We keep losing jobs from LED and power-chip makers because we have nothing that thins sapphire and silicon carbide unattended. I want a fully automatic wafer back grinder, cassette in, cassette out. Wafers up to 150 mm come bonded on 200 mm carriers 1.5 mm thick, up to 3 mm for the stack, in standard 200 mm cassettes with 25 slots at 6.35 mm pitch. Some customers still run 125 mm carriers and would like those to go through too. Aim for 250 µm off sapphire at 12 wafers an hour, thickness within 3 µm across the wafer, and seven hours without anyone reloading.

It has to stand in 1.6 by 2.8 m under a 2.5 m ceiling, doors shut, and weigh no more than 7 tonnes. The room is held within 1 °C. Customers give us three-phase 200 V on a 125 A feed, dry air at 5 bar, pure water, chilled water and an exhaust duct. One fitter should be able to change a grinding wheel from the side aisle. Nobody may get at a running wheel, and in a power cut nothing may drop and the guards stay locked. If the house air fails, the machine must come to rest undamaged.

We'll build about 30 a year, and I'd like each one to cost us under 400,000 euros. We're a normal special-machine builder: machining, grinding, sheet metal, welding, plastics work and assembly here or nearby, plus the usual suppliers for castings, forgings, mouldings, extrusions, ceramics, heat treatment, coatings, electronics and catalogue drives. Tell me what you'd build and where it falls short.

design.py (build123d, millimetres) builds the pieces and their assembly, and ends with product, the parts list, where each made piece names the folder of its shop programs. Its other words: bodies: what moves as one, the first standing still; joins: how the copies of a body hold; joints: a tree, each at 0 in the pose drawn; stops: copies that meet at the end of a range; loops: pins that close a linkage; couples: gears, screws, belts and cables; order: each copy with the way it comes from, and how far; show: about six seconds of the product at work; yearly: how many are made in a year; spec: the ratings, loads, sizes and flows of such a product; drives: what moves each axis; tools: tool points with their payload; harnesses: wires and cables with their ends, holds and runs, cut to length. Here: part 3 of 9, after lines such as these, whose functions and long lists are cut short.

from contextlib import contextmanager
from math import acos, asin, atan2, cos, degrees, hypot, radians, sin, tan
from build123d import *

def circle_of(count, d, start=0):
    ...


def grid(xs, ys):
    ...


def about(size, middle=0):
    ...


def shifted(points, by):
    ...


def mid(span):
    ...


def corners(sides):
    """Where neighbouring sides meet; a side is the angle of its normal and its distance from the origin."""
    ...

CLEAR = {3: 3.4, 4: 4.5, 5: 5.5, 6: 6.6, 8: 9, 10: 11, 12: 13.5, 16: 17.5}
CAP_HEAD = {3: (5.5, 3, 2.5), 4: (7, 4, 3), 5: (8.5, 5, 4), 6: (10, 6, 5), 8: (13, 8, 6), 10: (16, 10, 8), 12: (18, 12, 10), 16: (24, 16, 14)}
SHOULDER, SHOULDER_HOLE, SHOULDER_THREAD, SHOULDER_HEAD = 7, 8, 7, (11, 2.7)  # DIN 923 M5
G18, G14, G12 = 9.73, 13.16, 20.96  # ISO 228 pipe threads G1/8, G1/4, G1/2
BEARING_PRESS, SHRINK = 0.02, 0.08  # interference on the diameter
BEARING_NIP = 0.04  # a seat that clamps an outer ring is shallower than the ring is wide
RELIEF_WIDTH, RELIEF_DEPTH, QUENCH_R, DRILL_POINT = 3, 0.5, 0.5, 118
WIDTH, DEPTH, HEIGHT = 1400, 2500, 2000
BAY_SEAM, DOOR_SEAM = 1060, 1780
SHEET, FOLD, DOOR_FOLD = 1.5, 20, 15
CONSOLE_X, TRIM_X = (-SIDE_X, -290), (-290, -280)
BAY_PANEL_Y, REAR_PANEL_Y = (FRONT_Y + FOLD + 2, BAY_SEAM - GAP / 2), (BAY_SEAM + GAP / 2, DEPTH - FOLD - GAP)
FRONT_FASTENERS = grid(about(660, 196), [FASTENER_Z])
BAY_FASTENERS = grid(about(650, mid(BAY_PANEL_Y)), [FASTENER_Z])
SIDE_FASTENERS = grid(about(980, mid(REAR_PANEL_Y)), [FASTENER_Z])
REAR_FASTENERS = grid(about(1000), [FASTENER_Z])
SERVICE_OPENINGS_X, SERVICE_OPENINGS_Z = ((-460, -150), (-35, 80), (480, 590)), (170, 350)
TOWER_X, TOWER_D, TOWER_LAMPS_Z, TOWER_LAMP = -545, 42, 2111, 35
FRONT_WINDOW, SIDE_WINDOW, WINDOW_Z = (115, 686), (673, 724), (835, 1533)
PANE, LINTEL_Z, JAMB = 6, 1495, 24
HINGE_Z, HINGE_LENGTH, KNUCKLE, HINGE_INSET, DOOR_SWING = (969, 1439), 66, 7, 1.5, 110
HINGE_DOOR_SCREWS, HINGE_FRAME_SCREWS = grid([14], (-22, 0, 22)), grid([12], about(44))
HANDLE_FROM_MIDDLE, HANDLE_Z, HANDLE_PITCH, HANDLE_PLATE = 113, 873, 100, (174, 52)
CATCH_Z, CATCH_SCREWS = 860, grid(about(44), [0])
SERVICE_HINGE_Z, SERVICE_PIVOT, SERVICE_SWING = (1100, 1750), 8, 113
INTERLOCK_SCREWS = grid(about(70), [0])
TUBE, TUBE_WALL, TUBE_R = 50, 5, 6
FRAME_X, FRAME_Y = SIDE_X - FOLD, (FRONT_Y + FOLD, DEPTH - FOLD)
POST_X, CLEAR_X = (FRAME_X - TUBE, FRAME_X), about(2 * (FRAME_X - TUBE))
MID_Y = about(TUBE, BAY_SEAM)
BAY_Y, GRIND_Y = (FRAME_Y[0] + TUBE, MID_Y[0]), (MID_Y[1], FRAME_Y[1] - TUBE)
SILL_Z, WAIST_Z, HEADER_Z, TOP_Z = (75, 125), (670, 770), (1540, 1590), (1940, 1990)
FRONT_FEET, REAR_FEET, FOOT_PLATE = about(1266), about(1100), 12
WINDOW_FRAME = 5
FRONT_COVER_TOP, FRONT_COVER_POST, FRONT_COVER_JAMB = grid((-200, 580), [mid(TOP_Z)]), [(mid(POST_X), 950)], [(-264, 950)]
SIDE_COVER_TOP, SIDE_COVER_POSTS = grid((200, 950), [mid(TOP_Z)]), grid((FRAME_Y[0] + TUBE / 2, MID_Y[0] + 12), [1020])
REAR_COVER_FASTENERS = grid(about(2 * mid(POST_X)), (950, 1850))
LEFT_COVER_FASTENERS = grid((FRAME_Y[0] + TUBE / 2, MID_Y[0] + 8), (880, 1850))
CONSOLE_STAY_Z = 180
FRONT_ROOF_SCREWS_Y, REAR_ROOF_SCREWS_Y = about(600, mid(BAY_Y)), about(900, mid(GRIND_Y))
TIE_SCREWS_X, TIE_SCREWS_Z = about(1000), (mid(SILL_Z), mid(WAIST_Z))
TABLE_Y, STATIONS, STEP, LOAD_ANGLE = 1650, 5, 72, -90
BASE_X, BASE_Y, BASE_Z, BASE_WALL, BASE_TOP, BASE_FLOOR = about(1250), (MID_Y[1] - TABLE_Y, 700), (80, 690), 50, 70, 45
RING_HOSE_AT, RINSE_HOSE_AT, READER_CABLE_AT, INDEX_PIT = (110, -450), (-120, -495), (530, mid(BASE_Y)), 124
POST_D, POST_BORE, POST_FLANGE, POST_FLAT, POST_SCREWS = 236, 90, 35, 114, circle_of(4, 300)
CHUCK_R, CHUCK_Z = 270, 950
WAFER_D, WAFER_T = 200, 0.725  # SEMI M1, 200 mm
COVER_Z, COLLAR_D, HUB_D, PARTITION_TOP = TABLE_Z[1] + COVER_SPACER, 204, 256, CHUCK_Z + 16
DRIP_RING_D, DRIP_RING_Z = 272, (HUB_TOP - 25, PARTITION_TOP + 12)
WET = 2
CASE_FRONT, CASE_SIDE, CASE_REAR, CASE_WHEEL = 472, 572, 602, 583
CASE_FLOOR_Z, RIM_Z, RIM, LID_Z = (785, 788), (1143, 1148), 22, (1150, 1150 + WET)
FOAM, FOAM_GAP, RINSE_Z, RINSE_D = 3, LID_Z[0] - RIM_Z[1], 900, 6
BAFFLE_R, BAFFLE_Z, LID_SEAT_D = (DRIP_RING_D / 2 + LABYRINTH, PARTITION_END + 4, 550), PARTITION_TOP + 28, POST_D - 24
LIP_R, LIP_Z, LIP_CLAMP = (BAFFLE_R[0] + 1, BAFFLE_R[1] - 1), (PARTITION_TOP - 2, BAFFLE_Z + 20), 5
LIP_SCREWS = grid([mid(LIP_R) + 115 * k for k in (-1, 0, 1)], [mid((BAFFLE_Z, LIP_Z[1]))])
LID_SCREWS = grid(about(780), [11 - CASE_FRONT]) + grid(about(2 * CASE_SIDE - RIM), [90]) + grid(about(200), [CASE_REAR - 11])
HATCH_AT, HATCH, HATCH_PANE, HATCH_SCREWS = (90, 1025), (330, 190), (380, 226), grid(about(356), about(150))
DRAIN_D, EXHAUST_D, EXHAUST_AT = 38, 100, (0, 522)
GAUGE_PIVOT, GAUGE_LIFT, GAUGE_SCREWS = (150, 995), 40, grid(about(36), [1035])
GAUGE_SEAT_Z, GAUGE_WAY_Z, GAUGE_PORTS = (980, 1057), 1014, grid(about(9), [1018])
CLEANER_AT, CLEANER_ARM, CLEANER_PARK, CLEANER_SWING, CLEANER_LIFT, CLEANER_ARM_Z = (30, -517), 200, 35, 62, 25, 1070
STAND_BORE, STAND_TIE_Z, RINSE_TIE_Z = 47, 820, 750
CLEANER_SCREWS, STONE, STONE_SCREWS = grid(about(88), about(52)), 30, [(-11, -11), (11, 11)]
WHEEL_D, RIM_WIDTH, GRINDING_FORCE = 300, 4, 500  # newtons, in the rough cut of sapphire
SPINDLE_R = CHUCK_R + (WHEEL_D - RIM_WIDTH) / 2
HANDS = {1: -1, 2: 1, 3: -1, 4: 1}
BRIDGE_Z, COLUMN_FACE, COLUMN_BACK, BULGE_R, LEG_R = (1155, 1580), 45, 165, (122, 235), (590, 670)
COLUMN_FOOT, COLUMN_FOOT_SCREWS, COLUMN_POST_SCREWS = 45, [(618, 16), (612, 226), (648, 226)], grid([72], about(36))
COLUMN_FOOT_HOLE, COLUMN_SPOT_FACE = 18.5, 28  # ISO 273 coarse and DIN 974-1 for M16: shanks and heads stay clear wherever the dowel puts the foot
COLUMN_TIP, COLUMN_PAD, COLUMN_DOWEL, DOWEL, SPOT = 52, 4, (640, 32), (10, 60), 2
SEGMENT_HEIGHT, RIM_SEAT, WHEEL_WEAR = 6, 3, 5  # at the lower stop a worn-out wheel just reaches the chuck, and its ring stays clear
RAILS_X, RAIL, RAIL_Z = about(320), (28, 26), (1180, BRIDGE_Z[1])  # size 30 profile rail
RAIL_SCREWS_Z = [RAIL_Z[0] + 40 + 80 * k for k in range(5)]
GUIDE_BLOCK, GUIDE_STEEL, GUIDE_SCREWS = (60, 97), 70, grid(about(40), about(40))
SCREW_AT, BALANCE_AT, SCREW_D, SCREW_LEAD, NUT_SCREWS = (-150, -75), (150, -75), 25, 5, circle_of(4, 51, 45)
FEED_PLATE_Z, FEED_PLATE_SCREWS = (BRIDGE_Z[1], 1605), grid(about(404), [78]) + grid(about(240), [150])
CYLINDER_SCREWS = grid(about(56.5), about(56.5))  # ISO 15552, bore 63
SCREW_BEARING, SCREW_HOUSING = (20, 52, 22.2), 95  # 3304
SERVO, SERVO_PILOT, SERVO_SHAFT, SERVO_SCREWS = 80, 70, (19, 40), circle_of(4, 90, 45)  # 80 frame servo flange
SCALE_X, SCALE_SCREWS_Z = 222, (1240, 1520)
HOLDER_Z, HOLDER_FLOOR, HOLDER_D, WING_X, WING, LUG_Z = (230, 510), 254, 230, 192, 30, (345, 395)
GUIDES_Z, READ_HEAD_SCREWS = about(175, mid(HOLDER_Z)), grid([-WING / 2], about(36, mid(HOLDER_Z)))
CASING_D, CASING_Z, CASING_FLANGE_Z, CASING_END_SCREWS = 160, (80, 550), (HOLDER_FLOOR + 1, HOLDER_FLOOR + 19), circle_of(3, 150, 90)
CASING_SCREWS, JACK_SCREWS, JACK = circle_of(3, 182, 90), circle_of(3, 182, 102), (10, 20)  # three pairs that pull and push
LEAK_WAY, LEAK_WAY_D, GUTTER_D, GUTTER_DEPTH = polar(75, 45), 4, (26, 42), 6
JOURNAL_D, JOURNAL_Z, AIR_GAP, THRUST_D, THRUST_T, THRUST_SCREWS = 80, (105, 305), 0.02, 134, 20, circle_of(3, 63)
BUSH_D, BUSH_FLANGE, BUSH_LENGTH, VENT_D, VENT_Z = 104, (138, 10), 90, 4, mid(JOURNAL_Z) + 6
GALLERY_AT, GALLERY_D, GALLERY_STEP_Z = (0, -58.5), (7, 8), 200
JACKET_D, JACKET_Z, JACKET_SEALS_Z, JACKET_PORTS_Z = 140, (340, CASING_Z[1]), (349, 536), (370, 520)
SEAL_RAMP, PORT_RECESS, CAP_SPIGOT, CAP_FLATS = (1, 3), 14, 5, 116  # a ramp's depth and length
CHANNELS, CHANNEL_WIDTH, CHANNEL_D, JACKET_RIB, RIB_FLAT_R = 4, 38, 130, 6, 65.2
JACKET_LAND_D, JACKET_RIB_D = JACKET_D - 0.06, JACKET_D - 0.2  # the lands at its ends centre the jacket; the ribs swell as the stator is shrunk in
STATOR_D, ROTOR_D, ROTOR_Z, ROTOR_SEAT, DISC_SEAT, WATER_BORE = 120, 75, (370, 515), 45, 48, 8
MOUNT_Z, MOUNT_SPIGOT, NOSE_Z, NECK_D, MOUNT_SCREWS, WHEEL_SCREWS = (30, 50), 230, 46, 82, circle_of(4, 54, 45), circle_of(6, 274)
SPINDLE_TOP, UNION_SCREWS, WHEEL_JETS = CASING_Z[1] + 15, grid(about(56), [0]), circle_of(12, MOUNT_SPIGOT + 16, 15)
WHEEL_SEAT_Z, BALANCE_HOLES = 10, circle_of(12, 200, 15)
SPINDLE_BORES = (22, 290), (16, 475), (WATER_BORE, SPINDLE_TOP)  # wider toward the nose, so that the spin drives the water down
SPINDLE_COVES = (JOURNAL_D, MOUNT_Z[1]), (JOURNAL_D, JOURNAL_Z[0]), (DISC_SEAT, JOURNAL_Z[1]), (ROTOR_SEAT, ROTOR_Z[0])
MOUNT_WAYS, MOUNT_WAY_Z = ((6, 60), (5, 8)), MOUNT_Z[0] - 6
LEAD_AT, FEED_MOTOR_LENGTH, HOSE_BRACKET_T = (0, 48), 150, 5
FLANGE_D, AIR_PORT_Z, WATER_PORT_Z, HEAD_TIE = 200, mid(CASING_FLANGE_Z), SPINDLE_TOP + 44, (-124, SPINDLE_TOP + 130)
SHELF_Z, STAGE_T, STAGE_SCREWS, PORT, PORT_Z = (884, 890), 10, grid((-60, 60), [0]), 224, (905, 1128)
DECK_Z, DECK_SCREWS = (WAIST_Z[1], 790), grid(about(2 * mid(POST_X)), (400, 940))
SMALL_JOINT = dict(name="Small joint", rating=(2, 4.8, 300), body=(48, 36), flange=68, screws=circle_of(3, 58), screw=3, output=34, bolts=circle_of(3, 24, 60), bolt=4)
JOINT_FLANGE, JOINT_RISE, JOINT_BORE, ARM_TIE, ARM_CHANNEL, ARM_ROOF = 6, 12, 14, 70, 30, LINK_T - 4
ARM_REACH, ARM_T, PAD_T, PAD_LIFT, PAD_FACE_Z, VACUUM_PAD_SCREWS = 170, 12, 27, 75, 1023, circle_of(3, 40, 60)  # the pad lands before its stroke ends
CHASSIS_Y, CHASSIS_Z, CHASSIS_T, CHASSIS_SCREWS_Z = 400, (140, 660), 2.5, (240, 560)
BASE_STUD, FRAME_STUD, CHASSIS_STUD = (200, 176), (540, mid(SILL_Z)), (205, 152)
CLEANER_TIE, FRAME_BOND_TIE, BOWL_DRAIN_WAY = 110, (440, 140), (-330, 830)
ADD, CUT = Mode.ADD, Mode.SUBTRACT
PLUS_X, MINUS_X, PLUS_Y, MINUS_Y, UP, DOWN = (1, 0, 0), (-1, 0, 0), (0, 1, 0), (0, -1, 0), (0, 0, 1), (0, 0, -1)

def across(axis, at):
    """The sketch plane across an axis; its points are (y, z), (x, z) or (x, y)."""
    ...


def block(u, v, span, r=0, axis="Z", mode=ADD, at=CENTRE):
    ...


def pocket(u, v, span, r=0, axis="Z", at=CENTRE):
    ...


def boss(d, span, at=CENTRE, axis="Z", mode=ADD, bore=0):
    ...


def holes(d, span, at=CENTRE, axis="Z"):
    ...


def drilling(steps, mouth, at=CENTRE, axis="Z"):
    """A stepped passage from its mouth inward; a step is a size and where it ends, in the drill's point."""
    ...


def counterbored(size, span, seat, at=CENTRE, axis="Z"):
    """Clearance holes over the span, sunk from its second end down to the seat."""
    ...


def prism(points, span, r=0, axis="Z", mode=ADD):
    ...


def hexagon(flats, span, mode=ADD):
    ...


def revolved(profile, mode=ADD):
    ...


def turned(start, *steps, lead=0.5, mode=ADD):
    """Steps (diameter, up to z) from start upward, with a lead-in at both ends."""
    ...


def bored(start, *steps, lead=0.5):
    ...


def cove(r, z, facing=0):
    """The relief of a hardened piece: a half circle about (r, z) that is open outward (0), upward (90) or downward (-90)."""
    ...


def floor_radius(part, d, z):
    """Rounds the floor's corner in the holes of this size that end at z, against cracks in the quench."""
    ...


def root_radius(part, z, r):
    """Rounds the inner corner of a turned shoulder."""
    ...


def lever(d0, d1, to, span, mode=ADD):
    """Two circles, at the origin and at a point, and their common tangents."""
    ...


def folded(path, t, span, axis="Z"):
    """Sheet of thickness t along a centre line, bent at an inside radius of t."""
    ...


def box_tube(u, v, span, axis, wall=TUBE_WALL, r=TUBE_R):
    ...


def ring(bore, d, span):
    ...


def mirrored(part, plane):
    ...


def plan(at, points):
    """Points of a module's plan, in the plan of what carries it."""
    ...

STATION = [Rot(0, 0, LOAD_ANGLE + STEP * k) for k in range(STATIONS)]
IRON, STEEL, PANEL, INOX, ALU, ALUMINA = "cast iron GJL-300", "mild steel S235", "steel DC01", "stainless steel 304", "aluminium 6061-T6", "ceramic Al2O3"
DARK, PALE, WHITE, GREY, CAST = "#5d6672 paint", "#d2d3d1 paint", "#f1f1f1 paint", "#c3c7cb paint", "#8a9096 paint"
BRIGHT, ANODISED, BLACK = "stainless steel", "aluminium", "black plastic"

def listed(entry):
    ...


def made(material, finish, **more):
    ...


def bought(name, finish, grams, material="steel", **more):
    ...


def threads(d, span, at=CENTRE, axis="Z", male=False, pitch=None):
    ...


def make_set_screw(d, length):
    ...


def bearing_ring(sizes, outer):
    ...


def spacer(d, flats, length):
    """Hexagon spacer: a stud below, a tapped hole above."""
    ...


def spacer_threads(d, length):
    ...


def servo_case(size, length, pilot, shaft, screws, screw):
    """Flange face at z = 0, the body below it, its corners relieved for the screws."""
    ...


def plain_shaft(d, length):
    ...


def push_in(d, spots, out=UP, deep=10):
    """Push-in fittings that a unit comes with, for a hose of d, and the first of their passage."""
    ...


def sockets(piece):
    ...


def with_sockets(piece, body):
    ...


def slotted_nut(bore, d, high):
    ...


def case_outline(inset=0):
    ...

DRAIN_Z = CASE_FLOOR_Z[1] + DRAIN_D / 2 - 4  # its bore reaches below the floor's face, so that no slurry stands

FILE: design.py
@made(INOX, BRIGHT)
def make_case_lid():
    """Lies on the case's rim and on the post's shoulder; the two baffles are its ribs."""
    span = LID_Z
    edge = LOAD_ANGLE + STEP / 2 + 90
    with BuildPart() as p:
        prism(case_outline(), span, 4)
        prism(corners([(-90, 520), (edge, -6), (90, -140), (180 - edge, -6), (270, 520)]), span, 10, mode=CUT)  # open over the load station
        holes(LID_SEAT_D + 2, span)
        holes(CASING_D + 3, span, [q for k in HANDS for q in plan(STATION[k], [(SPINDLE_R, 0)])])
        holes(EXHAUST_D - 3, span, [EXHAUST_AT])
        holes(SHOULDER_HOLE, span, LID_SCREWS)
    return p.part


@made(INOX, BRIGHT)
def make_spray_baffle():
    """Shuts the load station off from the wheels: over the partition, and down past the table's edge."""
    (inner, edge, outer), post, over_ring, low = BAFFLE_R, POST_D / 2 + 4, DRIP_RING_Z[1] + 3, COVER_Z + 10
    with BuildPart() as p:
        prism([(post, LID_Z[0]), (post, over_ring), (inner, over_ring), (inner, BAFFLE_Z), (edge, BAFFLE_Z), (edge, low), (outer, low), (outer, LID_Z[0])], about(WET), 1, "Y")
        holes(CLEAR[5], about(WET), LIP_SCREWS, "Y")
    return p.part


@made("rubber EPDM", "black rubber")
def make_baffle_lip():
    """Hangs 30 free and laps the partition's edge by 2, so that it swings 10 aside at 3% strain as the edge passes; the wafers pass well below."""
    with BuildPart() as p:
        block(LIP_R, LIP_Z, about(WET), 2, "Y")
        holes(CLEAR[5], about(WET), LIP_SCREWS, "Y")
    return p.part


@made(INOX, BRIGHT)
def make_lip_clamp():
    """Clamps the lip to the baffle; its screws are undone from the load station."""
    with BuildPart() as p:
        block(LIP_R, (BAFFLE_Z, LIP_Z[1]), about(LIP_CLAMP), axis="Y")
        holes(5, about(LIP_CLAMP), LIP_SCREWS, "Y")
    return p.part


@made(INOX, BRIGHT)
def make_exhaust_duct():
    return ring(EXHAUST_D - 3, EXHAUST_D, (LID_Z[1], HEIGHT))


def bent_tube(path, d, wall, radius):
    with BuildPart() as p:
        with BuildLine() as line:
            FilletPolyline(*path, radius=radius)
        with BuildSketch(Plane(path[0], z_dir=Vector(path[1]) - Vector(path[0]))):
            Circle(d / 2)
            if wall:
                Circle(d / 2 - wall, mode=CUT)
        sweep(path=line.line)
    return p.part


DRAIN_PATH = [(0, CASE_REAR, DRAIN_Z), (0, BASE_Y[1] + 56, DRAIN_Z), (0, BASE_Y[1] + 56, SERVICE_OPENINGS_Z[1] - 20)]  # the works' drain hose is clipped on its end
RINSE_PATH = [(RINSE_HOSE_AT[0], y - CASE_FRONT, RINSE_Z + z) for y, z in ((-16, 0), (24, 0), (24, 40))]


@made(INOX, BRIGHT)
def make_drain_pipe():
    return bent_tube(DRAIN_PATH, DRAIN_D, WET, 2 * DRAIN_D)


@made(INOX, BRIGHT)
def make_rinse_jet():
    """Sprays the face of the parked transfer pad."""
    return bent_tube(RINSE_PATH, RINSE_D, 1.5, 2 * RINSE_D)


@made("PC", "clear")
def make_wheel_hatch():
    with BuildPart() as p:
        block(*map(about, HATCH_PANE), (0, PANE), 10)
        holes(SHOULDER_HOLE, (0, PANE), HATCH_SCREWS)
    return p.part


def hatch_border(span, hole):
    with BuildPart() as p:
        block(*map(about, HATCH_PANE), span, 10)
        pocket(*map(about, HATCH), span, 12)
        holes(hole, span, HATCH_SCREWS)
    return p.part


@made(INOX, BRIGHT)
def make_hatch_frame():
    """Stiffens the wall from inside, and takes the hatch's screws."""
    return hatch_border((-FOAM_GAP - WET - 5, -FOAM_GAP - WET), 5)


@made("foam", "black rubber")
def make_hatch_seal():
    return hatch_border((-FOAM_GAP, FOAM - FOAM_GAP), SHOULDER)


@bought("hexagon spacer M10 x 95, male-female, stainless", BRIGHT, 210, "stainless steel", threads=spacer_threads(10, CASE_FLOOR_Z[0] - BASE_Z[1]))
def make_case_leg():
    return spacer(10, 19, CASE_FLOOR_Z[0] - BASE_Z[1])


GAUGE = "thickness gauge with two independent fingers, air lift actuator and rinse jet, 24 V 1 W, IP67"


@bought(GAUGE, BRIGHT, 700, "stainless steel")
def make_gauge_head():
    x, z = GAUGE_PIVOT
    with BuildPart() as p:
        block((POST_FLAT, x + 14), (z - 13, z + 55), about(52), 4, "Y")
        holes(8.1, about(52), [GAUGE_PIVOT], "Y")
        for y in about(24):
            holes(12.2, about(4.1, y), [GAUGE_PIVOT], "Y")
        counterbored(5, (POST_FLAT, x + 14), POST_FLAT + 30, GAUGE_SCREWS, "X")
        push_in(4, [(POST_FLAT, *at) for at in GAUGE_PORTS], MINUS_X, 8)  # lifting air and rinse water
        boss(7, (x, x + 20), GAUGE_PORTS[1:], "X")
        holes(2, (POST_FLAT, x + 20), GAUGE_PORTS[1:], "X")
        sockets("Gauge head")
    return p.part


def gauge_finger(side, reach, lands):
    """About its own half of the pivot, lowered."""
    y = side * 29.2
    with BuildPart() as p:
        boss(8, sorted((side * 0.1, side * 32)), axis="Y")
        boss(12, about(4, side * 12), axis="Y")
        block((-6, reach + 4), about(12), about(6, y), 3, "Y")
        boss(3, (lands + 0.05 - GAUGE_PIVOT[1], 0), [(reach, y)])
    return p.part


@bought(GAUGE, BRIGHT, 25, "stainless steel")
def make_rim_finger():
    return gauge_finger(1, 22, CHUCK_Z)


@bought(GAUGE, BRIGHT, 35, "stainless steel")
def make_wafer_finger():
    return gauge_finger(-1, 85, CHUCK_Z + WAFER_T)


@made(INOX, BRIGHT)
def make_cleaner_foot():
    span = (BASE_Z[1], BASE_Z[1] + 8)
    with BuildPart() as p:
        block(about(112), about(SMALL_JOINT["flange"] + 10), span, 6)
        holes(STAND_BORE, span)
        holes(CLEAR[6], span, CLEANER_SCREWS)
    return p.part


@made(INOX, BRIGHT)
def make_cleaner_stand():
    low, top = BASE_Z[1] + 8, CLEANER_ARM_Z - JOINT_RISE
    with BuildPart() as p:
        boss(SMALL_JOINT["flange"], (low, top))
        bored(low, (STAND_BORE, top - 40), (SMALL_JOINT["body"][0] + 0.1, top), lead=0)
        holes(SMALL_JOINT["screw"], (top - 9, top), SMALL_JOINT["screws"])
        holes(5, about(SMALL_JOINT["flange"]), grid(about(15), [STAND_TIE_Z]), "X")  # for cable ties
    return p.part


@made(ALU, ANODISED)
def make_cleaner_arm():
    with BuildPart() as p:
        lever(40, 48, (CLEANER_ARM, 0), (0, ARM_T))
        holes(JOINT_BORE, (0, ARM_T), grid((0, CLEANER_ARM), [0]))
        holes(CLEAR[4], (0, ARM_T), SMALL_JOINT["bolts"])
        holes(CLEAR[5], (0, ARM_T), shifted(STONE_SCREWS, (CLEANER_ARM, 0)))
        holes(CLEAR[5], (0, ARM_T), grid([CLEANER_TIE], about(15)))  # for a cable tie
    return p.part


STONE_CYLINDER = "compact air cylinder ISO 21287, bore 20, stroke 25, spring return, with two end switches on one lead"
STONE_WEAR = 4  # the stroke that is left when a new stone lies on the chuck
STONE_DROP = CLEANER_ARM_Z - CHUCK_Z - CLEANER_LIFT - STONE + STONE_WEAR


@bought(STONE_CYLINDER, ANODISED, 140, "aluminium", threads=threads(5, (0, -12), STONE_SCREWS))
def make_stone_cylinder():
    with BuildPart() as p:
        block(about(36), about(36), (6 - STONE_DROP, 0), 4)
        bored(6 - STONE_DROP, (10.1, -18 - CLEANER_LIFT), (20, -8), lead=0)
        holes(5, (-12, 0), STONE_SCREWS)
        push_in(4, [(0, 0, 0)])
        sockets("Stone cylinder")
    return p.part


@bought(STONE_CYLINDER, "chrome", 50, threads=threads(8, (-STONE_DROP, -STONE_DROP - 16), male=True))
def make_stone_cylinder_rod():
    with BuildPart() as p:
        turned(-STONE_DROP - 16, (8, -STONE_DROP), (10, -18), (19.9, -8), lead=0)
    return p.part


@bought("chuck cleaning stone 110, six alumina bars on a holder", "#7fa6c8 plastic", 210, "PVC", threads=threads(8, (0, -18)))
def make_cleaning_stone():
    with BuildPart() as p:
        turned(8 - STONE, (110, -12), (34, 0))
        with BuildSketch(across("Z", -STONE)):
            with PolarLocations(31, 6):
                Rectangle(44, 8)
        extrude(amount=8)
        holes(8, (-18, 0))
    return p.part


# ---------------------------------------------------------------- bridge column and feed


def column_casting(stock=0):
    """From the table's axis, x outward: a cored wall that curves round the spindle, from the centre post to a leg on the base."""
    (low, top), foot, spindle, face = BRIDGE_Z, BASE_Z[1], (SPINDLE_R, 0), COLUMN_FACE + COLUMN_PAD
    with BuildPart() as p:
        with BuildSketch(across("Z", low + COLUMN_PAD)) as wall:
            with Locations(spindle):
                Circle(BULGE_R[1])
            with Locations((SPINDLE_R, face)):
                Rectangle(600, 400, align=(Align.CENTER, Align.MAX), mode=CUT)
            Polygon((95, -20), (130, -20), (200, face), (LEG_R[1], face), (LEG_R[1], COLUMN_BACK + 35), (500, COLUMN_BACK + 35),
                    (300, COLUMN_BACK), (236, COLUMN_BACK), (95, 62), align=None)
            with Locations(spindle):
                Circle(BULGE_R[0], mode=CUT)
        extrude(wall.sketch, top + stock - low - COLUMN_PAD)
        block(LEG_R, (face, COLUMN_BACK + 35), (foot, top))
        prism([(LEG_R[0], -10), (644, -10), (LEG_R[1], COLUMN_FACE), (LEG_R[1], 250), (LEG_R[0], 250)], (foot - stock, foot + COLUMN_FOOT + SPOT))
        prism([(COLUMN_TIP - stock, -33), (60, -33), (110, -45), (130, -20), (130, 62), (95, 62), (60, 33), (COLUMN_TIP - stock, 33)], (low - stock, low + COLUMN_FOOT + SPOT))
        rails = shifted(grid(RAILS_X, [0]), spindle)
        block(about(56), (-25, COLUMN_FACE), (low, RAIL_Z[0] + stock), at=rails)  # ledges: the feed's lower stop
        block(about(56), (COLUMN_FACE, face + 10), (low, RAIL_Z[0]), at=rails)
        block(about(RAIL[0] + 8), (COLUMN_FACE - stock, face + 10), (low, top + stock), at=rails)
        block(about(24), about(40), (COLUMN_FACE - stock, face + 10), 4, "Y", at=grid([SPINDLE_R + SCALE_X], SCALE_SCREWS_Z))
        with BuildSketch(across("Z", low)) as cores:
            with BuildLine(mode=Mode.PRIVATE):
                arc = CenterArc(spindle, mid(BULGE_R), 68, 44)
            SlotArc(arc, 55)
            with Locations(*grid(about(336, SPINDLE_R), [116])):
                Circle(24)
        extrude(cores.sketch, top - low + stock, mode=CUT)
    return p.part


@made(IRON, CAST)
def make_left_hand_column():
    (low, top), foot, spindle = BRIDGE_Z, BASE_Z[1], (SPINDLE_R, 0)
    with BuildPart() as p:
        add(column_casting())
        holes(COLUMN_FOOT_HOLE, (foot, foot + COLUMN_FOOT), COLUMN_FOOT_SCREWS)
        holes(COLUMN_SPOT_FACE, (foot + COLUMN_FOOT, foot + COLUMN_FOOT + SPOT), COLUMN_FOOT_SCREWS)
        holes(DOWEL[0], (foot, foot + COLUMN_FOOT + SPOT), [COLUMN_DOWEL])
        counterbored(12, (low, low + COLUMN_FOOT + SPOT), low + COLUMN_FOOT, COLUMN_POST_SCREWS)
        holes(12, (top - 28, top), shifted(FEED_PLATE_SCREWS, spindle))
        holes(8, (COLUMN_FACE, COLUMN_FACE + 22), shifted(grid(RAILS_X, RAIL_SCREWS_Z), spindle), "Y")
        holes(4, (COLUMN_FACE, COLUMN_FACE + 12), grid([SPINDLE_R + SCALE_X], SCALE_SCREWS_Z), "Y")
    return p.part


@made(IRON, CAST)
def make_right_hand_column():
    return mirrored(make_left_hand_column(), Plane.XZ)


GUIDE = "linear guide size 30, rail 400 with two preloaded blocks, wipers and grease nipples"


@bought(GUIDE, "steel", 1790)
def make_feed_rail():
    with BuildPart() as p:
        block(about(RAIL[0]), (COLUMN_FACE - RAIL[1], COLUMN_FACE), RAIL_Z)
        pocket(about(6), about(7, COLUMN_FACE - 14), RAIL_Z, at=grid(about(RAIL[0]), [0]))
        counterbored(8, (COLUMN_FACE, COLUMN_FACE - RAIL[1]), COLUMN_FACE - 14, grid([0], RAIL_SCREWS_Z), "Y")
    return p.part


@bought(GUIDE, "steel", 880, threads=threads(8, (0, 12), GUIDE_SCREWS, "Y"))
def make_feed_block():
    span = about(GUIDE_BLOCK[1])
    with BuildPart() as p:
        block(about(GUIDE_BLOCK[0]), (0, COLUMN_FACE - 6), about(GUIDE_STEEL))
        block(about(GUIDE_BLOCK[0] - 2), (1, COLUMN_FACE - 6), span)  # the balls' return caps, with wipers
        boss(6, (0, GUIDE_BLOCK[0] / 2 + 7), [(9, span[1] - 7)], "X")  # grease nipple
        pocket(about(RAIL[0] + 0.1), (COLUMN_FACE - RAIL[1] - 0.05, COLUMN_FACE), span)
        block(about(5.9), about(6.9, COLUMN_FACE - 14), span, at=grid(about(RAIL[0]), [0]))
        holes(8, (0, 12), GUIDE_SCREWS, "Y")
    return p.part


def holder_casting(stock=0):
    low, top = HOLDER_Z
    with BuildPart() as p:
        boss(HOLDER_D, (low - stock, top + stock))
        prism([(-WING, top), (-WING, top + 10), (-HOLDER_D / 2, top + 10), (-HOLDER_D / 2, low + 70), (-HOLDER_D / 2 + 20, low + 85)], about(HOLDER_D), axis="X", mode=CUT)  # the cup slopes to its front
        block(about(2 * WING_X), (-WING - SPOT, -COLUMN_PAD), (low - stock, top + stock))
        block(about(2 * (WING_X - RAILS_X[1])), (-WING, stock), (low - stock, top + stock), at=grid(RAILS_X, [0]))
        block((WING_X - 10, WING_X + stock), (-WING - SPOT, stock), about(70, mid(HOLDER_Z)))
        block(about(70), (-50, -WING / 2 - SCREW_AT[1]), (LUG_Z[0], LUG_Z[1] - COLUMN_PAD), 10, at=[SCREW_AT, BALANCE_AT])
        boss(68, (mid(LUG_Z), LUG_Z[1] + stock), [SCREW_AT, BALANCE_AT])
        bored(low - stock, (CASING_D - 2 * stock, HOLDER_FLOOR + stock), (FLANGE_D + 4 - 2 * stock, top + stock), lead=0)
    return p.part


@made(IRON, CAST, threads=threads(16, (LUG_Z[1], LUG_Z[0]), [BALANCE_AT], pitch=1.5))
def make_left_hand_holder():
    with BuildPart() as p:
        add(holder_casting())
        holes(8, (HOLDER_Z[0], HOLDER_FLOOR), CASING_SCREWS)
        holes(24, (-HOLDER_D / 2, -90), [(0, HOLDER_FLOOR + 13)], "Y")  # for the bearing air's fitting
        counterbored(8, (0, -WING - SPOT), -WING, [q for at in grid(RAILS_X, GUIDES_Z) for q in shifted(GUIDE_SCREWS, at)], "Y")
        holes(40.1, LUG_Z, [SCREW_AT])
        holes(6, (LUG_Z[1] - 16, LUG_Z[1]), shifted(NUT_SCREWS, SCREW_AT))
        holes(16, LUG_Z, [BALANCE_AT])
        holes(4, (WING_X - 12, WING_X), READ_HEAD_SCREWS, "X")
    return p.part


@made(IRON, CAST, threads=threads(16, (LUG_Z[1], LUG_Z[0]), [SCREW_AT], pitch=1.5))
def make_right_hand_holder():
    return mirrored(make_left_hand_holder(), Plane.YZ)


@made(STEEL, CAST)
def make_feed_plate():
    half = [(195, -120), (195, 20), (225, 50), (225, 100), (110, 200)]
    with BuildPart() as p:
        prism(half + [(-x, y) for x, y in reversed(half)], FEED_PLATE_Z, 8)
        lever(208, 208, (0, -130), FEED_PLATE_Z, CUT)
        holes(45, FEED_PLATE_Z, [SCREW_AT, BALANCE_AT])
        counterbored(8, FEED_PLATE_Z[::-1], FEED_PLATE_Z[0] + 9, shifted(CYLINDER_SCREWS, SCREW_AT) + shifted(CYLINDER_SCREWS, BALANCE_AT))
        holes(CLEAR[12], FEED_PLATE_Z, FEED_PLATE_SCREWS)
    return p.part


BALL_SCREW = "ground ball screw 25 x 5, class C3, with preloaded flange nut"


@bought(BALL_SCREW, "steel", 1300, threads=threads(20, (SCREW_BEARING[2], 34), male=True, pitch=1))
def make_feed_screw():
    with BuildPart() as p:  # from its bearing's shoulder
        turned(-315, (SCREW_D, 0), (SCREW_BEARING[0], 34), (15, 53))
        boss(SCREW_BEARING[0] + BEARING_PRESS / 2, (0, SCREW_BEARING[2] - 1))  # k5
    return p.part


@bought(BALL_SCREW, "steel", 420)
def make_feed_nut():
    with BuildPart() as p:
        turned(-42, (40, 0), (62, 10))
        holes(SCREW_D + 0.1, (-42, 10))
        holes(CLEAR[6], (0, 10), NUT_SCREWS)
    return p.part


SCREW_BEARING_NAME = "double-row angular contact ball bearing 3304, 20 x 52 x 22.2"


@bought(SCREW_BEARING_NAME, "steel", 90)
def make_screw_bearing_inner():
    return bearing_ring(SCREW_BEARING, False)


@bought(SCREW_BEARING_NAME, "steel", 130)
def make_screw_bearing_outer():
    return bearing_ring(SCREW_BEARING, True)


@bought("self-locking precision locknut M20 x 1", "steel", 35, threads=threads(20, (0, 10), pitch=1))
def make_screw_locknut():
    return slotted_nut(20, 32, 10)


@bought("disc coupling with clamp hubs, 40 x 42, bores 15 and 19", ANODISED, 110, "aluminium")
def make_feed_coupling():
    with BuildPart() as p:
        turned(35, (40, 51), (34, 59), (40, 77))
        bored(35, (15, 54), (SERVO_SHAFT[0], 77))
    return p.part

@made(STEEL, "blackened steel")
def make_screw_housing():
    with BuildPart() as p:
        block(about(SERVO), about(SERVO), (0, SCREW_HOUSING), 4)
        bored(0, (SCREW_BEARING[1], SCREW_BEARING[2] - BEARING_NIP), (45, SCREW_HOUSING - 4), (SERVO_PILOT + 0.1, SCREW_HOUSING))
        pocket(about(28), (34, 78), (-SERVO / 2, 0), 8, "Y")  # window for the coupling's screws
        holes(8, (0, 20), CYLINDER_SCREWS)
        holes(6, (SCREW_HOUSING - 16, SCREW_HOUSING), SERVO_SCREWS)
    return p.part


FEED_MOTOR = "single-cable AC servo motor 200 V 750 W with spring brake, 80 frame, 2.39 N m"


@bought(FEED_MOTOR, "black paint", 3000)
def make_feed_motor_case():
    return with_sockets("Feed motor case", servo_case(SERVO, FEED_MOTOR_LENGTH, SERVO_PILOT, SERVO_SHAFT[0], SERVO_SCREWS, 6))


@bought(FEED_MOTOR, "steel", 180)
def make_feed_motor_shaft():
    return plain_shaft(*SERVO_SHAFT)


BALANCE = "low-friction air cylinder ISO 15552, bore 63, stroke 125, with its piston rod extended by 100"


@bought(BALANCE, ANODISED, 1700, "aluminium", threads=threads(8, (0, 18), CYLINDER_SCREWS))
def make_balance_cylinder():
    with BuildPart() as p:
        turned(-20, (44.9, 0), (67, 240))
        block(about(75), about(75), (0, 36), 6)
        block(about(75), about(75), (210, 246), 6)
        boss(8, (36, 210), CYLINDER_SCREWS)
        holes(20.1, (-20, 200))
        holes(8, (0, 18), CYLINDER_SCREWS)
        push_in(6, [(0, -37.5, 20)], MINUS_Y)
        holes(G14, (-37.5, -25), [(0, 228)], "Y")  # breathes
    return p.part


@bought(BALANCE, "chrome", 900, threads=threads(16, (0, -30), male=True, pitch=1.5))
def make_balance_rod():
    with BuildPart() as p:
        turned(-30, (16, 0), (20, 320))
    return p.part


SCALE = "sealed linear encoder, 170 measuring length, 0.01 micron, 5 V 1 W"


@bought(SCALE, ANODISED, 330, "aluminium")
def make_feed_scale():
    with BuildPart() as p:
        block(about(18), (COLUMN_FACE - 30, COLUMN_FACE), (SCALE_SCREWS_Z[0] - 10, SCALE_SCREWS_Z[1] + 10))
        counterbored(4, (COLUMN_FACE, COLUMN_FACE - 30), COLUMN_FACE - 22, grid([0], SCALE_SCREWS_Z), "Y")
    return p.part


@bought(SCALE, BLACK, 110, "aluminium")
def make_scale_reader():
    with BuildPart() as p:  # from the wing's edge, x toward the scale
        block((-9, WING / 2 + COLUMN_FACE - 31), about(56), (0, 37), 2)
        counterbored(4, (0, 37), 22, grid([0], about(36)))
        sockets("Scale reader")
    return p.part


# ---------------------------------------------------------------- air spindle and wheel


@made(INOX, BRIGHT)
def make_spindle_casing():
    low, top = CASING_Z
    seats = (JOURNAL_Z[0] + BUSH_FLANGE[1], JOURNAL_Z[1] - BUSH_FLANGE[1])
    inlet, r, (deep, ramp) = [(0, AIR_PORT_Z)], JACKET_D / 2, SEAL_RAMP
    with BuildPart() as p:
        turned(low, (CASING_D - 0.05, CASING_FLANGE_Z[0]), (FLANGE_D, CASING_FLANGE_Z[1]), (CASING_D, top))
        bored(low, (BUSH_FLANGE[0], seats[0]), (BUSH_D, seats[1]), (BUSH_FLANGE[0], JACKET_Z[0]), (JACKET_D, top))
        for z in seats:
            holes(BUSH_FLANGE[0] - 12, about(4, z))  # the air stands here, behind each bush's flange
        for z in (*JACKET_PORTS_Z, top + PORT_RECESS / 2):  # the jacket's seals go in on a ramp, and pass clear of the ports' edges
            start, end = about(PORT_RECESS, z)
            revolved([(r, start - ramp), (r + deep, start), (r + deep, end), (r, end + ramp)], CUT)
        holes(CLEAR[8], CASING_FLANGE_Z, CASING_SCREWS)
        holes(JACK[0], CASING_FLANGE_Z, JACK_SCREWS)
        holes(LEAK_WAY_D, CASING_Z, [LEAK_WAY])  # what the union leaks runs down into the water case
        holes(5, (low, low + 12), CASING_END_SCREWS)
        holes(5, (top - 14, top), CASING_END_SCREWS)
        for d, seat in zip(GALLERY_D, seats):  # air gallery to both bushes, drilled from both ends
            drilling([(d, GALLERY_STEP_Z)], seat, [GALLERY_AT])
        holes(VENT_D, about(CASING_D), [(0, VENT_Z)], "X")  # spent air leaves from between the bushes, above the case's lid
        holes(5, (-FLANGE_D / 2, GALLERY_AT[1]), inlet, "Y")
        holes(G18, (-FLANGE_D / 2, 12 - FLANGE_D / 2), inlet, "Y")
        holes(G18, (-CASING_D / 2, -60), grid([0], JACKET_PORTS_Z), "Y")  # cooling water, in and out
    return p.part


@bought("set screw DIN 913 M10 x 1 x 20, 45H, flat point", "blackened steel", 9, threads=threads(JACK[0], (0, -JACK[1]), male=True, pitch=1))
def make_jack_screw():
    """Three of them tilt a spindle to the chucks, by up to 1 in 1000; the screw beside each locks it."""
    return make_set_screw(*JACK)


@made("graphite", "#2c2c2e plastic")
def make_air_bush():
    """Porous journal and thrust bearing; the air stands behind its flange and round the waist of its sleeve."""
    d, t = BUSH_FLANGE
    with BuildPart() as p:
        turned(AIR_GAP, (d - 0.05, t), (BUSH_D - 4, BUSH_LENGTH - 15), (BUSH_D - 0.05, BUSH_LENGTH))
        bored(AIR_GAP, (JOURNAL_D, BUSH_LENGTH))
    return p.part


@made("stainless steel 420", BRIGHT, threads=threads(12, (SPINDLE_TOP, SPINDLE_TOP - 15), pitch=1))
def make_spindle_shaft():
    low, top = JOURNAL_Z
    collar, tail = low - THRUST_T, ROTOR_Z[1] + 10
    with BuildPart() as p:
        turned(NOSE_Z, (JOURNAL_D - 0.02, MOUNT_Z[1] + RELIEF_WIDTH), (NECK_D, collar), (THRUST_D, low), (JOURNAL_D - 2 * AIR_GAP, top), (DISC_SEAT, ROTOR_Z[0]),
               (ROTOR_SEAT + SHRINK, tail), (20, SPINDLE_TOP))
        for z in (collar, tail):
            root_radius(p, z, 3)
        for d, z in SPINDLE_COVES:
            cove(d / 2, z + RELIEF_WIDTH / 2)
        bored(NOSE_Z, SPINDLE_BORES[0], (WATER_BORE, SPINDLE_TOP - 15), (12, SPINDLE_TOP))
        drilling(SPINDLE_BORES, NOSE_Z)
        drilling([(12, SPINDLE_TOP - 15)], SPINDLE_TOP)
        drilling([(8, NOSE_Z + 22)], NOSE_Z, MOUNT_SCREWS)
        drilling([(6, top - 16)], top, THRUST_SCREWS)
    return p.part


@made("stainless steel 420", BRIGHT)
def make_thrust_disc():
    span = (JOURNAL_Z[1], JOURNAL_Z[1] + THRUST_T)
    with BuildPart() as p:
        turned(span[0], (THRUST_D, span[1]))
        bored(span[0], (DISC_SEAT + 0.02, span[1]))
        counterbored(6, span, span[1] - 7, THRUST_SCREWS)
        floor_radius(p, CAP_HEAD[6][0] + 1, span[1] - 7)
    return p.part


SPINDLE_MOTOR = "frameless built-in spindle motor 200 V 6300 W, 4000 rpm, water cooled, its rotor on an oil-release sleeve with a balancing ring"


@bought(SPINDLE_MOTOR, "copper", 8200)
def make_spindle_stator():
    with BuildPart() as p:
        turned(JACKET_Z[0] + 5, (STATOR_D - 6, ROTOR_Z[0]), (STATOR_D, ROTOR_Z[1]), (STATOR_D - 6, JACKET_Z[1] - 10), lead=3)
        holes(ROTOR_D + 1, JACKET_Z)
        sockets("Spindle stator")
    return p.part


@bought(SPINDLE_MOTOR, "steel", 3100)
def make_spindle_rotor():
    top = ROTOR_Z[1]
    with BuildPart() as p:
        boss(ROTOR_D, ROTOR_Z, bore=ROTOR_SEAT)
        holes(4, (top - 8, top), circle_of(8, 66))  # for balancing screws
        holes(4, (mid(ROTOR_Z), top), circle_of(2, 53))  # oil under pressure frees it from the shaft
    return p.part


CHANNELS_Z = [mid(JACKET_Z) + (CHANNEL_WIDTH + JACKET_RIB) * (k - (CHANNELS - 1) / 2) for k in range(CHANNELS)]
RIB_FLATS = [((-1) ** k, mid(span)) for k, span in enumerate(zip(CHANNELS_Z, CHANNELS_Z[1:]))]  # side and height


@made(INOX, BRIGHT)
def make_water_jacket():
    """The water goes half round each channel, both ways, and over a flat on the rib into the next."""
    low, top = JACKET_Z
    with BuildPart() as p:
        turned(low, (JACKET_LAND_D, CHANNELS_Z[0]), (JACKET_RIB_D, CHANNELS_Z[-1]), (JACKET_LAND_D, top))
        bored(low, (STATOR_D - 4, ROTOR_Z[0]), (STATOR_D - SHRINK, ROTOR_Z[1]), (STATOR_D + 2, top))
        for z in CHANNELS_Z:
            boss(JACKET_D, about(CHANNEL_WIDTH, z), bore=CHANNEL_D, mode=CUT)
        for side, z in RIB_FLATS:
            pocket(about(JACKET_D), (side * RIB_FLAT_R, side * JACKET_D), about(JACKET_RIB, z))
        for z in JACKET_SEALS_Z:
            boss(JACKET_D, about(4, z), bore=JACKET_D - 5, mode=CUT)
        pocket(about(CAP_FLATS + 0.1), about(JACKET_D), (top - CAP_SPIGOT - 0.5, top))  # leaves two dogs, which give the stator's torque to the cap
    return p.part


@listed({"bought": "ORING 135x3", "material": "rubber EPDM"})
def make_jacket_seal():
    with BuildPart() as p:
        Torus(69, 1.5)
    return p.part


@made(ALU, ANODISED)
def make_spindle_cap():
    """Leak water drops from the union's slinger into the gutter, outside a collar; the spent bearing air blows up through that collar."""
    low, seat, top = CASING_Z[1] - CAP_SPIGOT, CASING_Z[1], SPINDLE_TOP
    with BuildPart() as p:
        turned(low, (JACKET_D - 0.05, seat), (CASING_D, top))
        for side in (-1, 1):
            pocket((side * CAP_FLATS / 2, side * CASING_D / 2), about(CASING_D), (low, seat))
        with BuildSketch(across("Z", top)):
            Circle(GUTTER_D[1] / 2)
            SlotCenterPoint(Vector(LEAK_WAY) / 2, LEAK_WAY, LEAK_WAY_D + 2)
            Circle(GUTTER_D[0] / 2, mode=CUT)
        extrude(amount=-GUTTER_DEPTH, mode=CUT)
        holes(LEAK_WAY_D, (seat, top), [LEAK_WAY])
        holes(22, (low, top))
        holes(20, (low, top), [LEAD_AT])  # the motor cable's gland
        holes(CLEAR[5], (seat, top), CASING_END_SCREWS)
        holes(5, (low, top), UNION_SCREWS)
    return p.part


SPINDLE_UNION = "bearingless rotary union for water with carbide face seal, slinger and open leak chamber, rotor M12 x 1, push-in port 8, flanged"


@bought(SPINDLE_UNION, BRIGHT, 35, "stainless steel", threads=threads(12, (0, -12), male=True, pitch=1))
def make_spindle_union_rotor():
    with BuildPart() as p:
        turned(-12, (12, 0), (16, 0.5), (32, 3), (16, 20.95))
        hexagon(17, (3, 9))
        holes(WATER_BORE, (-12, 21))
    return p.part


@bought(SPINDLE_UNION, BRIGHT, 520, "stainless steel")
def make_spindle_union():
    with BuildPart() as p:
        turned(0, (68, 8), (42, 60))
        bored(0, (38, 5), (22, 21), (WATER_BORE, 50), lead=0)
        push_in(8, [(0, -21, WATER_PORT_Z - SPINDLE_TOP)], MINUS_Y, 21)
        holes(CLEAR[5], (0, 8), UNION_SCREWS)
    return p.part


@made(INOX, BRIGHT)
def make_hose_bracket():
    """Its fork lies on the union's flange; it takes the pull of the head's hoses."""
    (y, z), low, t = HEAD_TIE, SPINDLE_TOP + 8, HOSE_BRACKET_T
    with BuildPart() as p:
        folded([(24, low + t / 2), (y + t / 2, low + t / 2), (y + t / 2, z + 16)], t, about(80), "X")
        lever(43, 43, (0, 40), (low, low + t), CUT)
        holes(CLEAR[5], (low, low + t), UNION_SCREWS)
        pocket(about(30), (low + 28, z - 16), (y, y + t), 8, "Y")
        holes(6, (y, y + t), grid(about(17), [z]), "Y")  # for a cable tie
    return p.part


@made(INOX, BRIGHT)
def make_splash_cover():
    top = CASING_Z[0]
    with BuildPart() as p:
        turned(top - 18, (CASING_D - 0.5, top), (BUSH_FLANGE[0] - 0.1, top + 3))
        bored(top - 18, (NECK_D + 1, top - 12), (120, top + 3))  # a lip 0.5 off the shaft
        holes(CLEAR[5], (top - 18, top), CASING_END_SCREWS)
        holes(LEAK_WAY_D, (top - 18, top), [LEAK_WAY])
    return p.part


@made("stainless steel 420", BRIGHT)
def make_wheel_mount():
    (low, top), spigot, well = MOUNT_Z, MOUNT_SPIGOT - 0.04, SPINDLE_BORES[0][0]
    with BuildPart() as p:
        turned(low - 12, (spigot, low), (WHEEL_D, top))
        bored(low - 9.5, (well, NOSE_Z), (JOURNAL_D, top), lead=0)
        floor_radius(p, well, low - 9.5)
        cove((spigot + RELIEF_WIDTH) / 2, low, -90)
        cove((JOURNAL_D - RELIEF_WIDTH) / 2, NOSE_Z, 90)
        for axis, side in grid("XY", (-1, 1)):  # water, from the shaft's bore out to the wheel
            drilling([(d, side * r) for d, r in MOUNT_WAYS], side * MOUNT_SPIGOT / 2, [(0, MOUNT_WAY_Z)], axis)
        counterbored(8, (NOSE_Z, low - 12), low - 3, MOUNT_SCREWS)
        floor_radius(p, CAP_HEAD[8][0] + 1, low - 3)
        holes(8, MOUNT_Z, WHEEL_SCREWS)
        drilling([(6, low + 2)], low - 12, BALANCE_HOLES)  # screws in these trim the balance of the whole rotor; a pin in one holds it for a wheel change
    return p.part


@made(ALU, ANODISED)
def make_wheel_ring():
    low, top = SEGMENT_HEIGHT - WHEEL_WEAR, MOUNT_Z[0]
    with BuildPart() as p:
        turned(low, (WHEEL_D + 6, top))
        bored(low, (MOUNT_SPIGOT, top - 9), (MOUNT_SPIGOT + 22, top - 3), (MOUNT_SPIGOT, top))
        boss(WHEEL_D + 0.1, (low, low + RIM_SEAT), bore=WHEEL_D - 2 * RIM_WIDTH - 0.1, mode=CUT)
        holes(3, (low, top - 8), WHEEL_JETS)
        counterbored(8, (top, low), WHEEL_SEAT_Z, WHEEL_SCREWS)
    return p.part


@bought("diamond cup wheel rim 300 x 4, 36 segments, vitrified bond", "#7a4a3a plastic", 110, "ceramic")
def make_diamond_rim():
    with BuildPart() as p:
        boss(WHEEL_D, (0, SEGMENT_HEIGHT + RIM_SEAT), bore=WHEEL_D - 2 * RIM_WIDTH)
        with BuildSketch():
            with PolarLocations(WHEEL_D / 2, 36):
                Rectangle(12, 4)
        extrude(amount=SEGMENT_HEIGHT, mode=CUT)
    return p.part


# ---------------------------------------------------------------- welded frame

CROSS_Y = (0, TUBE)  # cross rails and posts are drawn from their front face
ON_TUBE = [TUBE / 2]


def cross_rail(z, x=CLEAR_X):
    box_tube(CROSS_Y, z, x, "X")


def side_rail(y, z):
    box_tube(about(TUBE), z, y, "Y")


def post(top):
    box_tube(about(TUBE), CROSS_Y, (SILL_Z[1], top), "Z")


def front_wall_screws(at):
    """A screw's head passes the tube's near wall and bears on the far one."""
    counterbored(5, CROSS_Y, TUBE_WALL, at, "Y")


def outer_wall_screws(at):
    counterbored(5, about(TUBE)[::-1], TUBE / 2 - TUBE_WALL, at, "X")


def tie_screws(z):
    counterbored(10, CROSS_Y[::-1], TUBE - TUBE_WALL, grid(TIE_SCREWS_X, [z]), "Y")


SERVICE_PIVOTS_Y = (REAR_PANEL_Y[0] + SERVICE_PIVOT, REAR_PANEL_Y[1] - SERVICE_PIVOT)
TRIM_SCREWS_Z = (mid(SILL_Z), mid(WAIST_Z) + 20, mid(HEADER_Z), mid(TOP_Z))


@made(STEEL, WHITE)
def make_front_sill():
    with BuildPart() as p:
        cross_rail(SILL_Z, about(2 * FRAME_X))
        holes(18, (SILL_Z[0], mid(SILL_Z)), grid(FRONT_FEET, ON_TUBE))
        front_wall_screws([(mid(TRIM_X), TRIM_SCREWS_Z[0])])
        holes(6, (TUBE / 2, TUBE), [FRAME_STUD], "Y")
    return p.part


@made(STEEL, WHITE)
def make_rear_sill():
    with BuildPart() as p:
        cross_rail(SILL_Z, about(2 * FRAME_X))
        holes(18, (SILL_Z[0], mid(SILL_Z)), grid(REAR_FEET, ON_TUBE))
        holes(5, (TUBE / 2, TUBE), [(0, mid(SILL_Z))], "Y")
    return p.part


@made(STEEL, WHITE)
def make_middle_sill():
    with BuildPart() as p:
        cross_rail(SILL_Z)
        tie_screws(TIE_SCREWS_Z[0])
    return p.part


@made(STEEL, WHITE)
def make_side_sill():
    with BuildPart() as p:
        side_rail((BAY_Y[0], GRIND_Y[1]), SILL_Z)
    return p.part


@made(STEEL, WHITE)
def make_front_post():
    with BuildPart() as p:
        post(TOP_Z[1])
        front_wall_screws(grid([0], (CONSOLE_STAY_Z, FRONT_COVER_POST[0][1])))
        outer_wall_screws(shifted(SIDE_COVER_POSTS[:1], (-FRAME_Y[0], 0)))
        holes(5, about(TUBE), shifted(LEFT_COVER_FASTENERS[:2], (-FRAME_Y[0], 0)), "X")
        holes(6, about(TUBE), grid(ON_TUBE, CHASSIS_SCREWS_Z), "X")
    return p.part


@made(STEEL, WHITE)
def make_middle_post():
    with BuildPart() as p:
        post(TOP_Z[0])
        outer_wall_screws(shifted(SIDE_COVER_POSTS[1:], (-MID_Y[0], 0)))
        holes(5, about(TUBE), shifted(LEFT_COVER_FASTENERS[2:], (-MID_Y[0], 0)), "X")
    return p.part


@made(STEEL, WHITE)
def make_rear_post():
    with BuildPart() as p:
        post(TOP_Z[1])
        holes(5, (TUBE / 2, TUBE), [(0, z) for _, z in REAR_COVER_FASTENERS[:2]], "Y")
    return p.part


@made(STEEL, WHITE)
def make_front_waist_rail():
    with BuildPart() as p:
        cross_rail(WAIST_Z)
        holes(5, (0, TUBE / 2), FRONT_FASTENERS, "Y")
        front_wall_screws([(mid(TRIM_X), TRIM_SCREWS_Z[1])])
    return p.part


@made(STEEL, WHITE)
def make_middle_waist_rail():
    with BuildPart() as p:
        cross_rail(WAIST_Z)
        tie_screws(TIE_SCREWS_Z[1])
    return p.part


@made(STEEL, WHITE)
def make_rear_waist_rail():
    with BuildPart() as p:
        cross_rail(WAIST_Z)
        holes(5, (TUBE / 2, TUBE), REAR_FASTENERS, "Y")
    return p.part


@made(STEEL, WHITE)
def make_bay_waist_rail():
    with BuildPart() as p:
        side_rail(BAY_Y, WAIST_Z)
        holes(5, about(TUBE), BAY_FASTENERS, "X")
        holes(6, (mid(WAIST_Z), WAIST_Z[1]), [(0, y) for _, y in DECK_SCREWS[:2]])
    return p.part


@made(STEEL, WHITE)
def make_side_waist_rail():
    with BuildPart() as p:
        side_rail(GRIND_Y, WAIST_Z)
        holes(5, about(TUBE), SIDE_FASTENERS, "X")
    return p.part


@made(STEEL, WHITE)
def make_upper_cross_rail():
    with BuildPart() as p:
        cross_rail(about(TUBE))
    return p.part


@made(STEEL, WHITE)
def make_upper_front_rail():
    with BuildPart() as p:
        cross_rail(about(TUBE))
        front_wall_screws(grid((mid(TRIM_X), *(x for x, _ in FRONT_COVER_TOP)), [0]))
        holes(CLEAR[16], about(TUBE), grid([TOWER_X], ON_TUBE))  # the signal tower's stem and its cable
    return p.part


@made(STEEL, WHITE)
def make_bay_header():
    with BuildPart() as p:
        side_rail(BAY_Y, HEADER_Z)
    return p.part


@made(STEEL, WHITE)
def make_top_side_rail():
    with BuildPart() as p:
        side_rail((BAY_Y[0], GRIND_Y[1]), TOP_Z)
        outer_wall_screws(SIDE_COVER_TOP)
        holes(5, about(TUBE), shifted(INTERLOCK_SCREWS, (DOOR_SEAM, mid(TOP_Z))), "X")
        holes(5, (mid(TOP_Z), TOP_Z[1]), grid([0], FRONT_ROOF_SCREWS_Y + REAR_ROOF_SCREWS_Y))
    return p.part


@made(STEEL, WHITE)
def make_foot_plate():
    with BuildPart() as p:
        block(about(80), about(TUBE), (SILL_Z[0] - FOOT_PLATE, SILL_Z[0]), 4)
        holes(16, (SILL_Z[0] - FOOT_PLATE, SILL_Z[0]))
    return p.part


@bought("levelling foot 64, M16, stainless, 10 kN", "chrome", 380, "stainless steel", threads=threads(16, (36, 105), male=True))
def make_levelling_foot():
    with BuildPart() as p:
        with BuildSketch(Plane.XZ):
            with BuildLine():
                Polyline((12, 21), (8, 21), (8, 105), (0, 105), (0, 0), (32, 0), (32, 5))
                RadiusArc((32, 5), (12, 21), -40)
            make_face()
        revolve(axis=Axis.Z)
        hexagon(21, (21, 34))
    return p.part


def window_hinges(window):
    """The axes of a window's two pairs of hinges, and the way that each door reaches from them."""
    middle, width = window
    return [(middle - way * (width / 2 - HINGE_INSET), way) for way in (1, -1)]


def window_frame(window, span, opening):
    """The white plate behind a pair of clear doors, welded flush into the frame."""
    middle, depth = window[0], (-FOLD - WINDOW_FRAME, -FOLD)
    block(span, (WAIST_Z[1], HEADER_Z[0]), depth)
    pocket(opening, (SHELF_Z[1], LINTEL_Z), depth, 20)
    for x, way in window_hinges(window):
        if opening[0] < x < opening[1]:
            block((x - way * 10, x + way * 21), about(HINGE_LENGTH), depth, 2, at=grid([0], HINGE_Z))
        pocket((x + way * 3, middle - way * HANDLE_PLATE[0]), (WINDOW_Z[0] - 15, SHELF_Z[0] - 4), depth, 4)
        holes(CLEAR[4], depth, [(x + way * u, z + v) for z in HINGE_Z for u, v in HINGE_FRAME_SCREWS])
    holes(4, depth, shifted(CATCH_SCREWS, (middle, CATCH_Z)))
    holes(16, depth, [(middle, CATCH_Z)])  # the catch's plug


@made(STEEL, WHITE)
def make_front_window_frame():
    with BuildPart() as p:
        window_frame(FRONT_WINDOW, (TRIM_X[1], CLEAR_X[1]), (FRONT_WINDOW[0] - FRONT_WINDOW[1] / 2 + JAMB, FRONT_WINDOW[0] + FRONT_WINDOW[1] / 2 + 2))
        holes(CLEAR[5], (-FOLD - WINDOW_FRAME, -FOLD), FRONT_COVER_JAMB)
    return p.part


@made(STEEL, WHITE)
def make_side_window_frame():
    with BuildPart() as p:
        window_frame(SIDE_WINDOW, BAY_Y, about(SIDE_WINDOW[1] - 2 * JAMB, SIDE_WINDOW[0]))
    return p.part


BAY_FRONT, BAY_SIDE = FRAME_Y[0] + WINDOW_FRAME, FRAME_X - WINDOW_FRAME
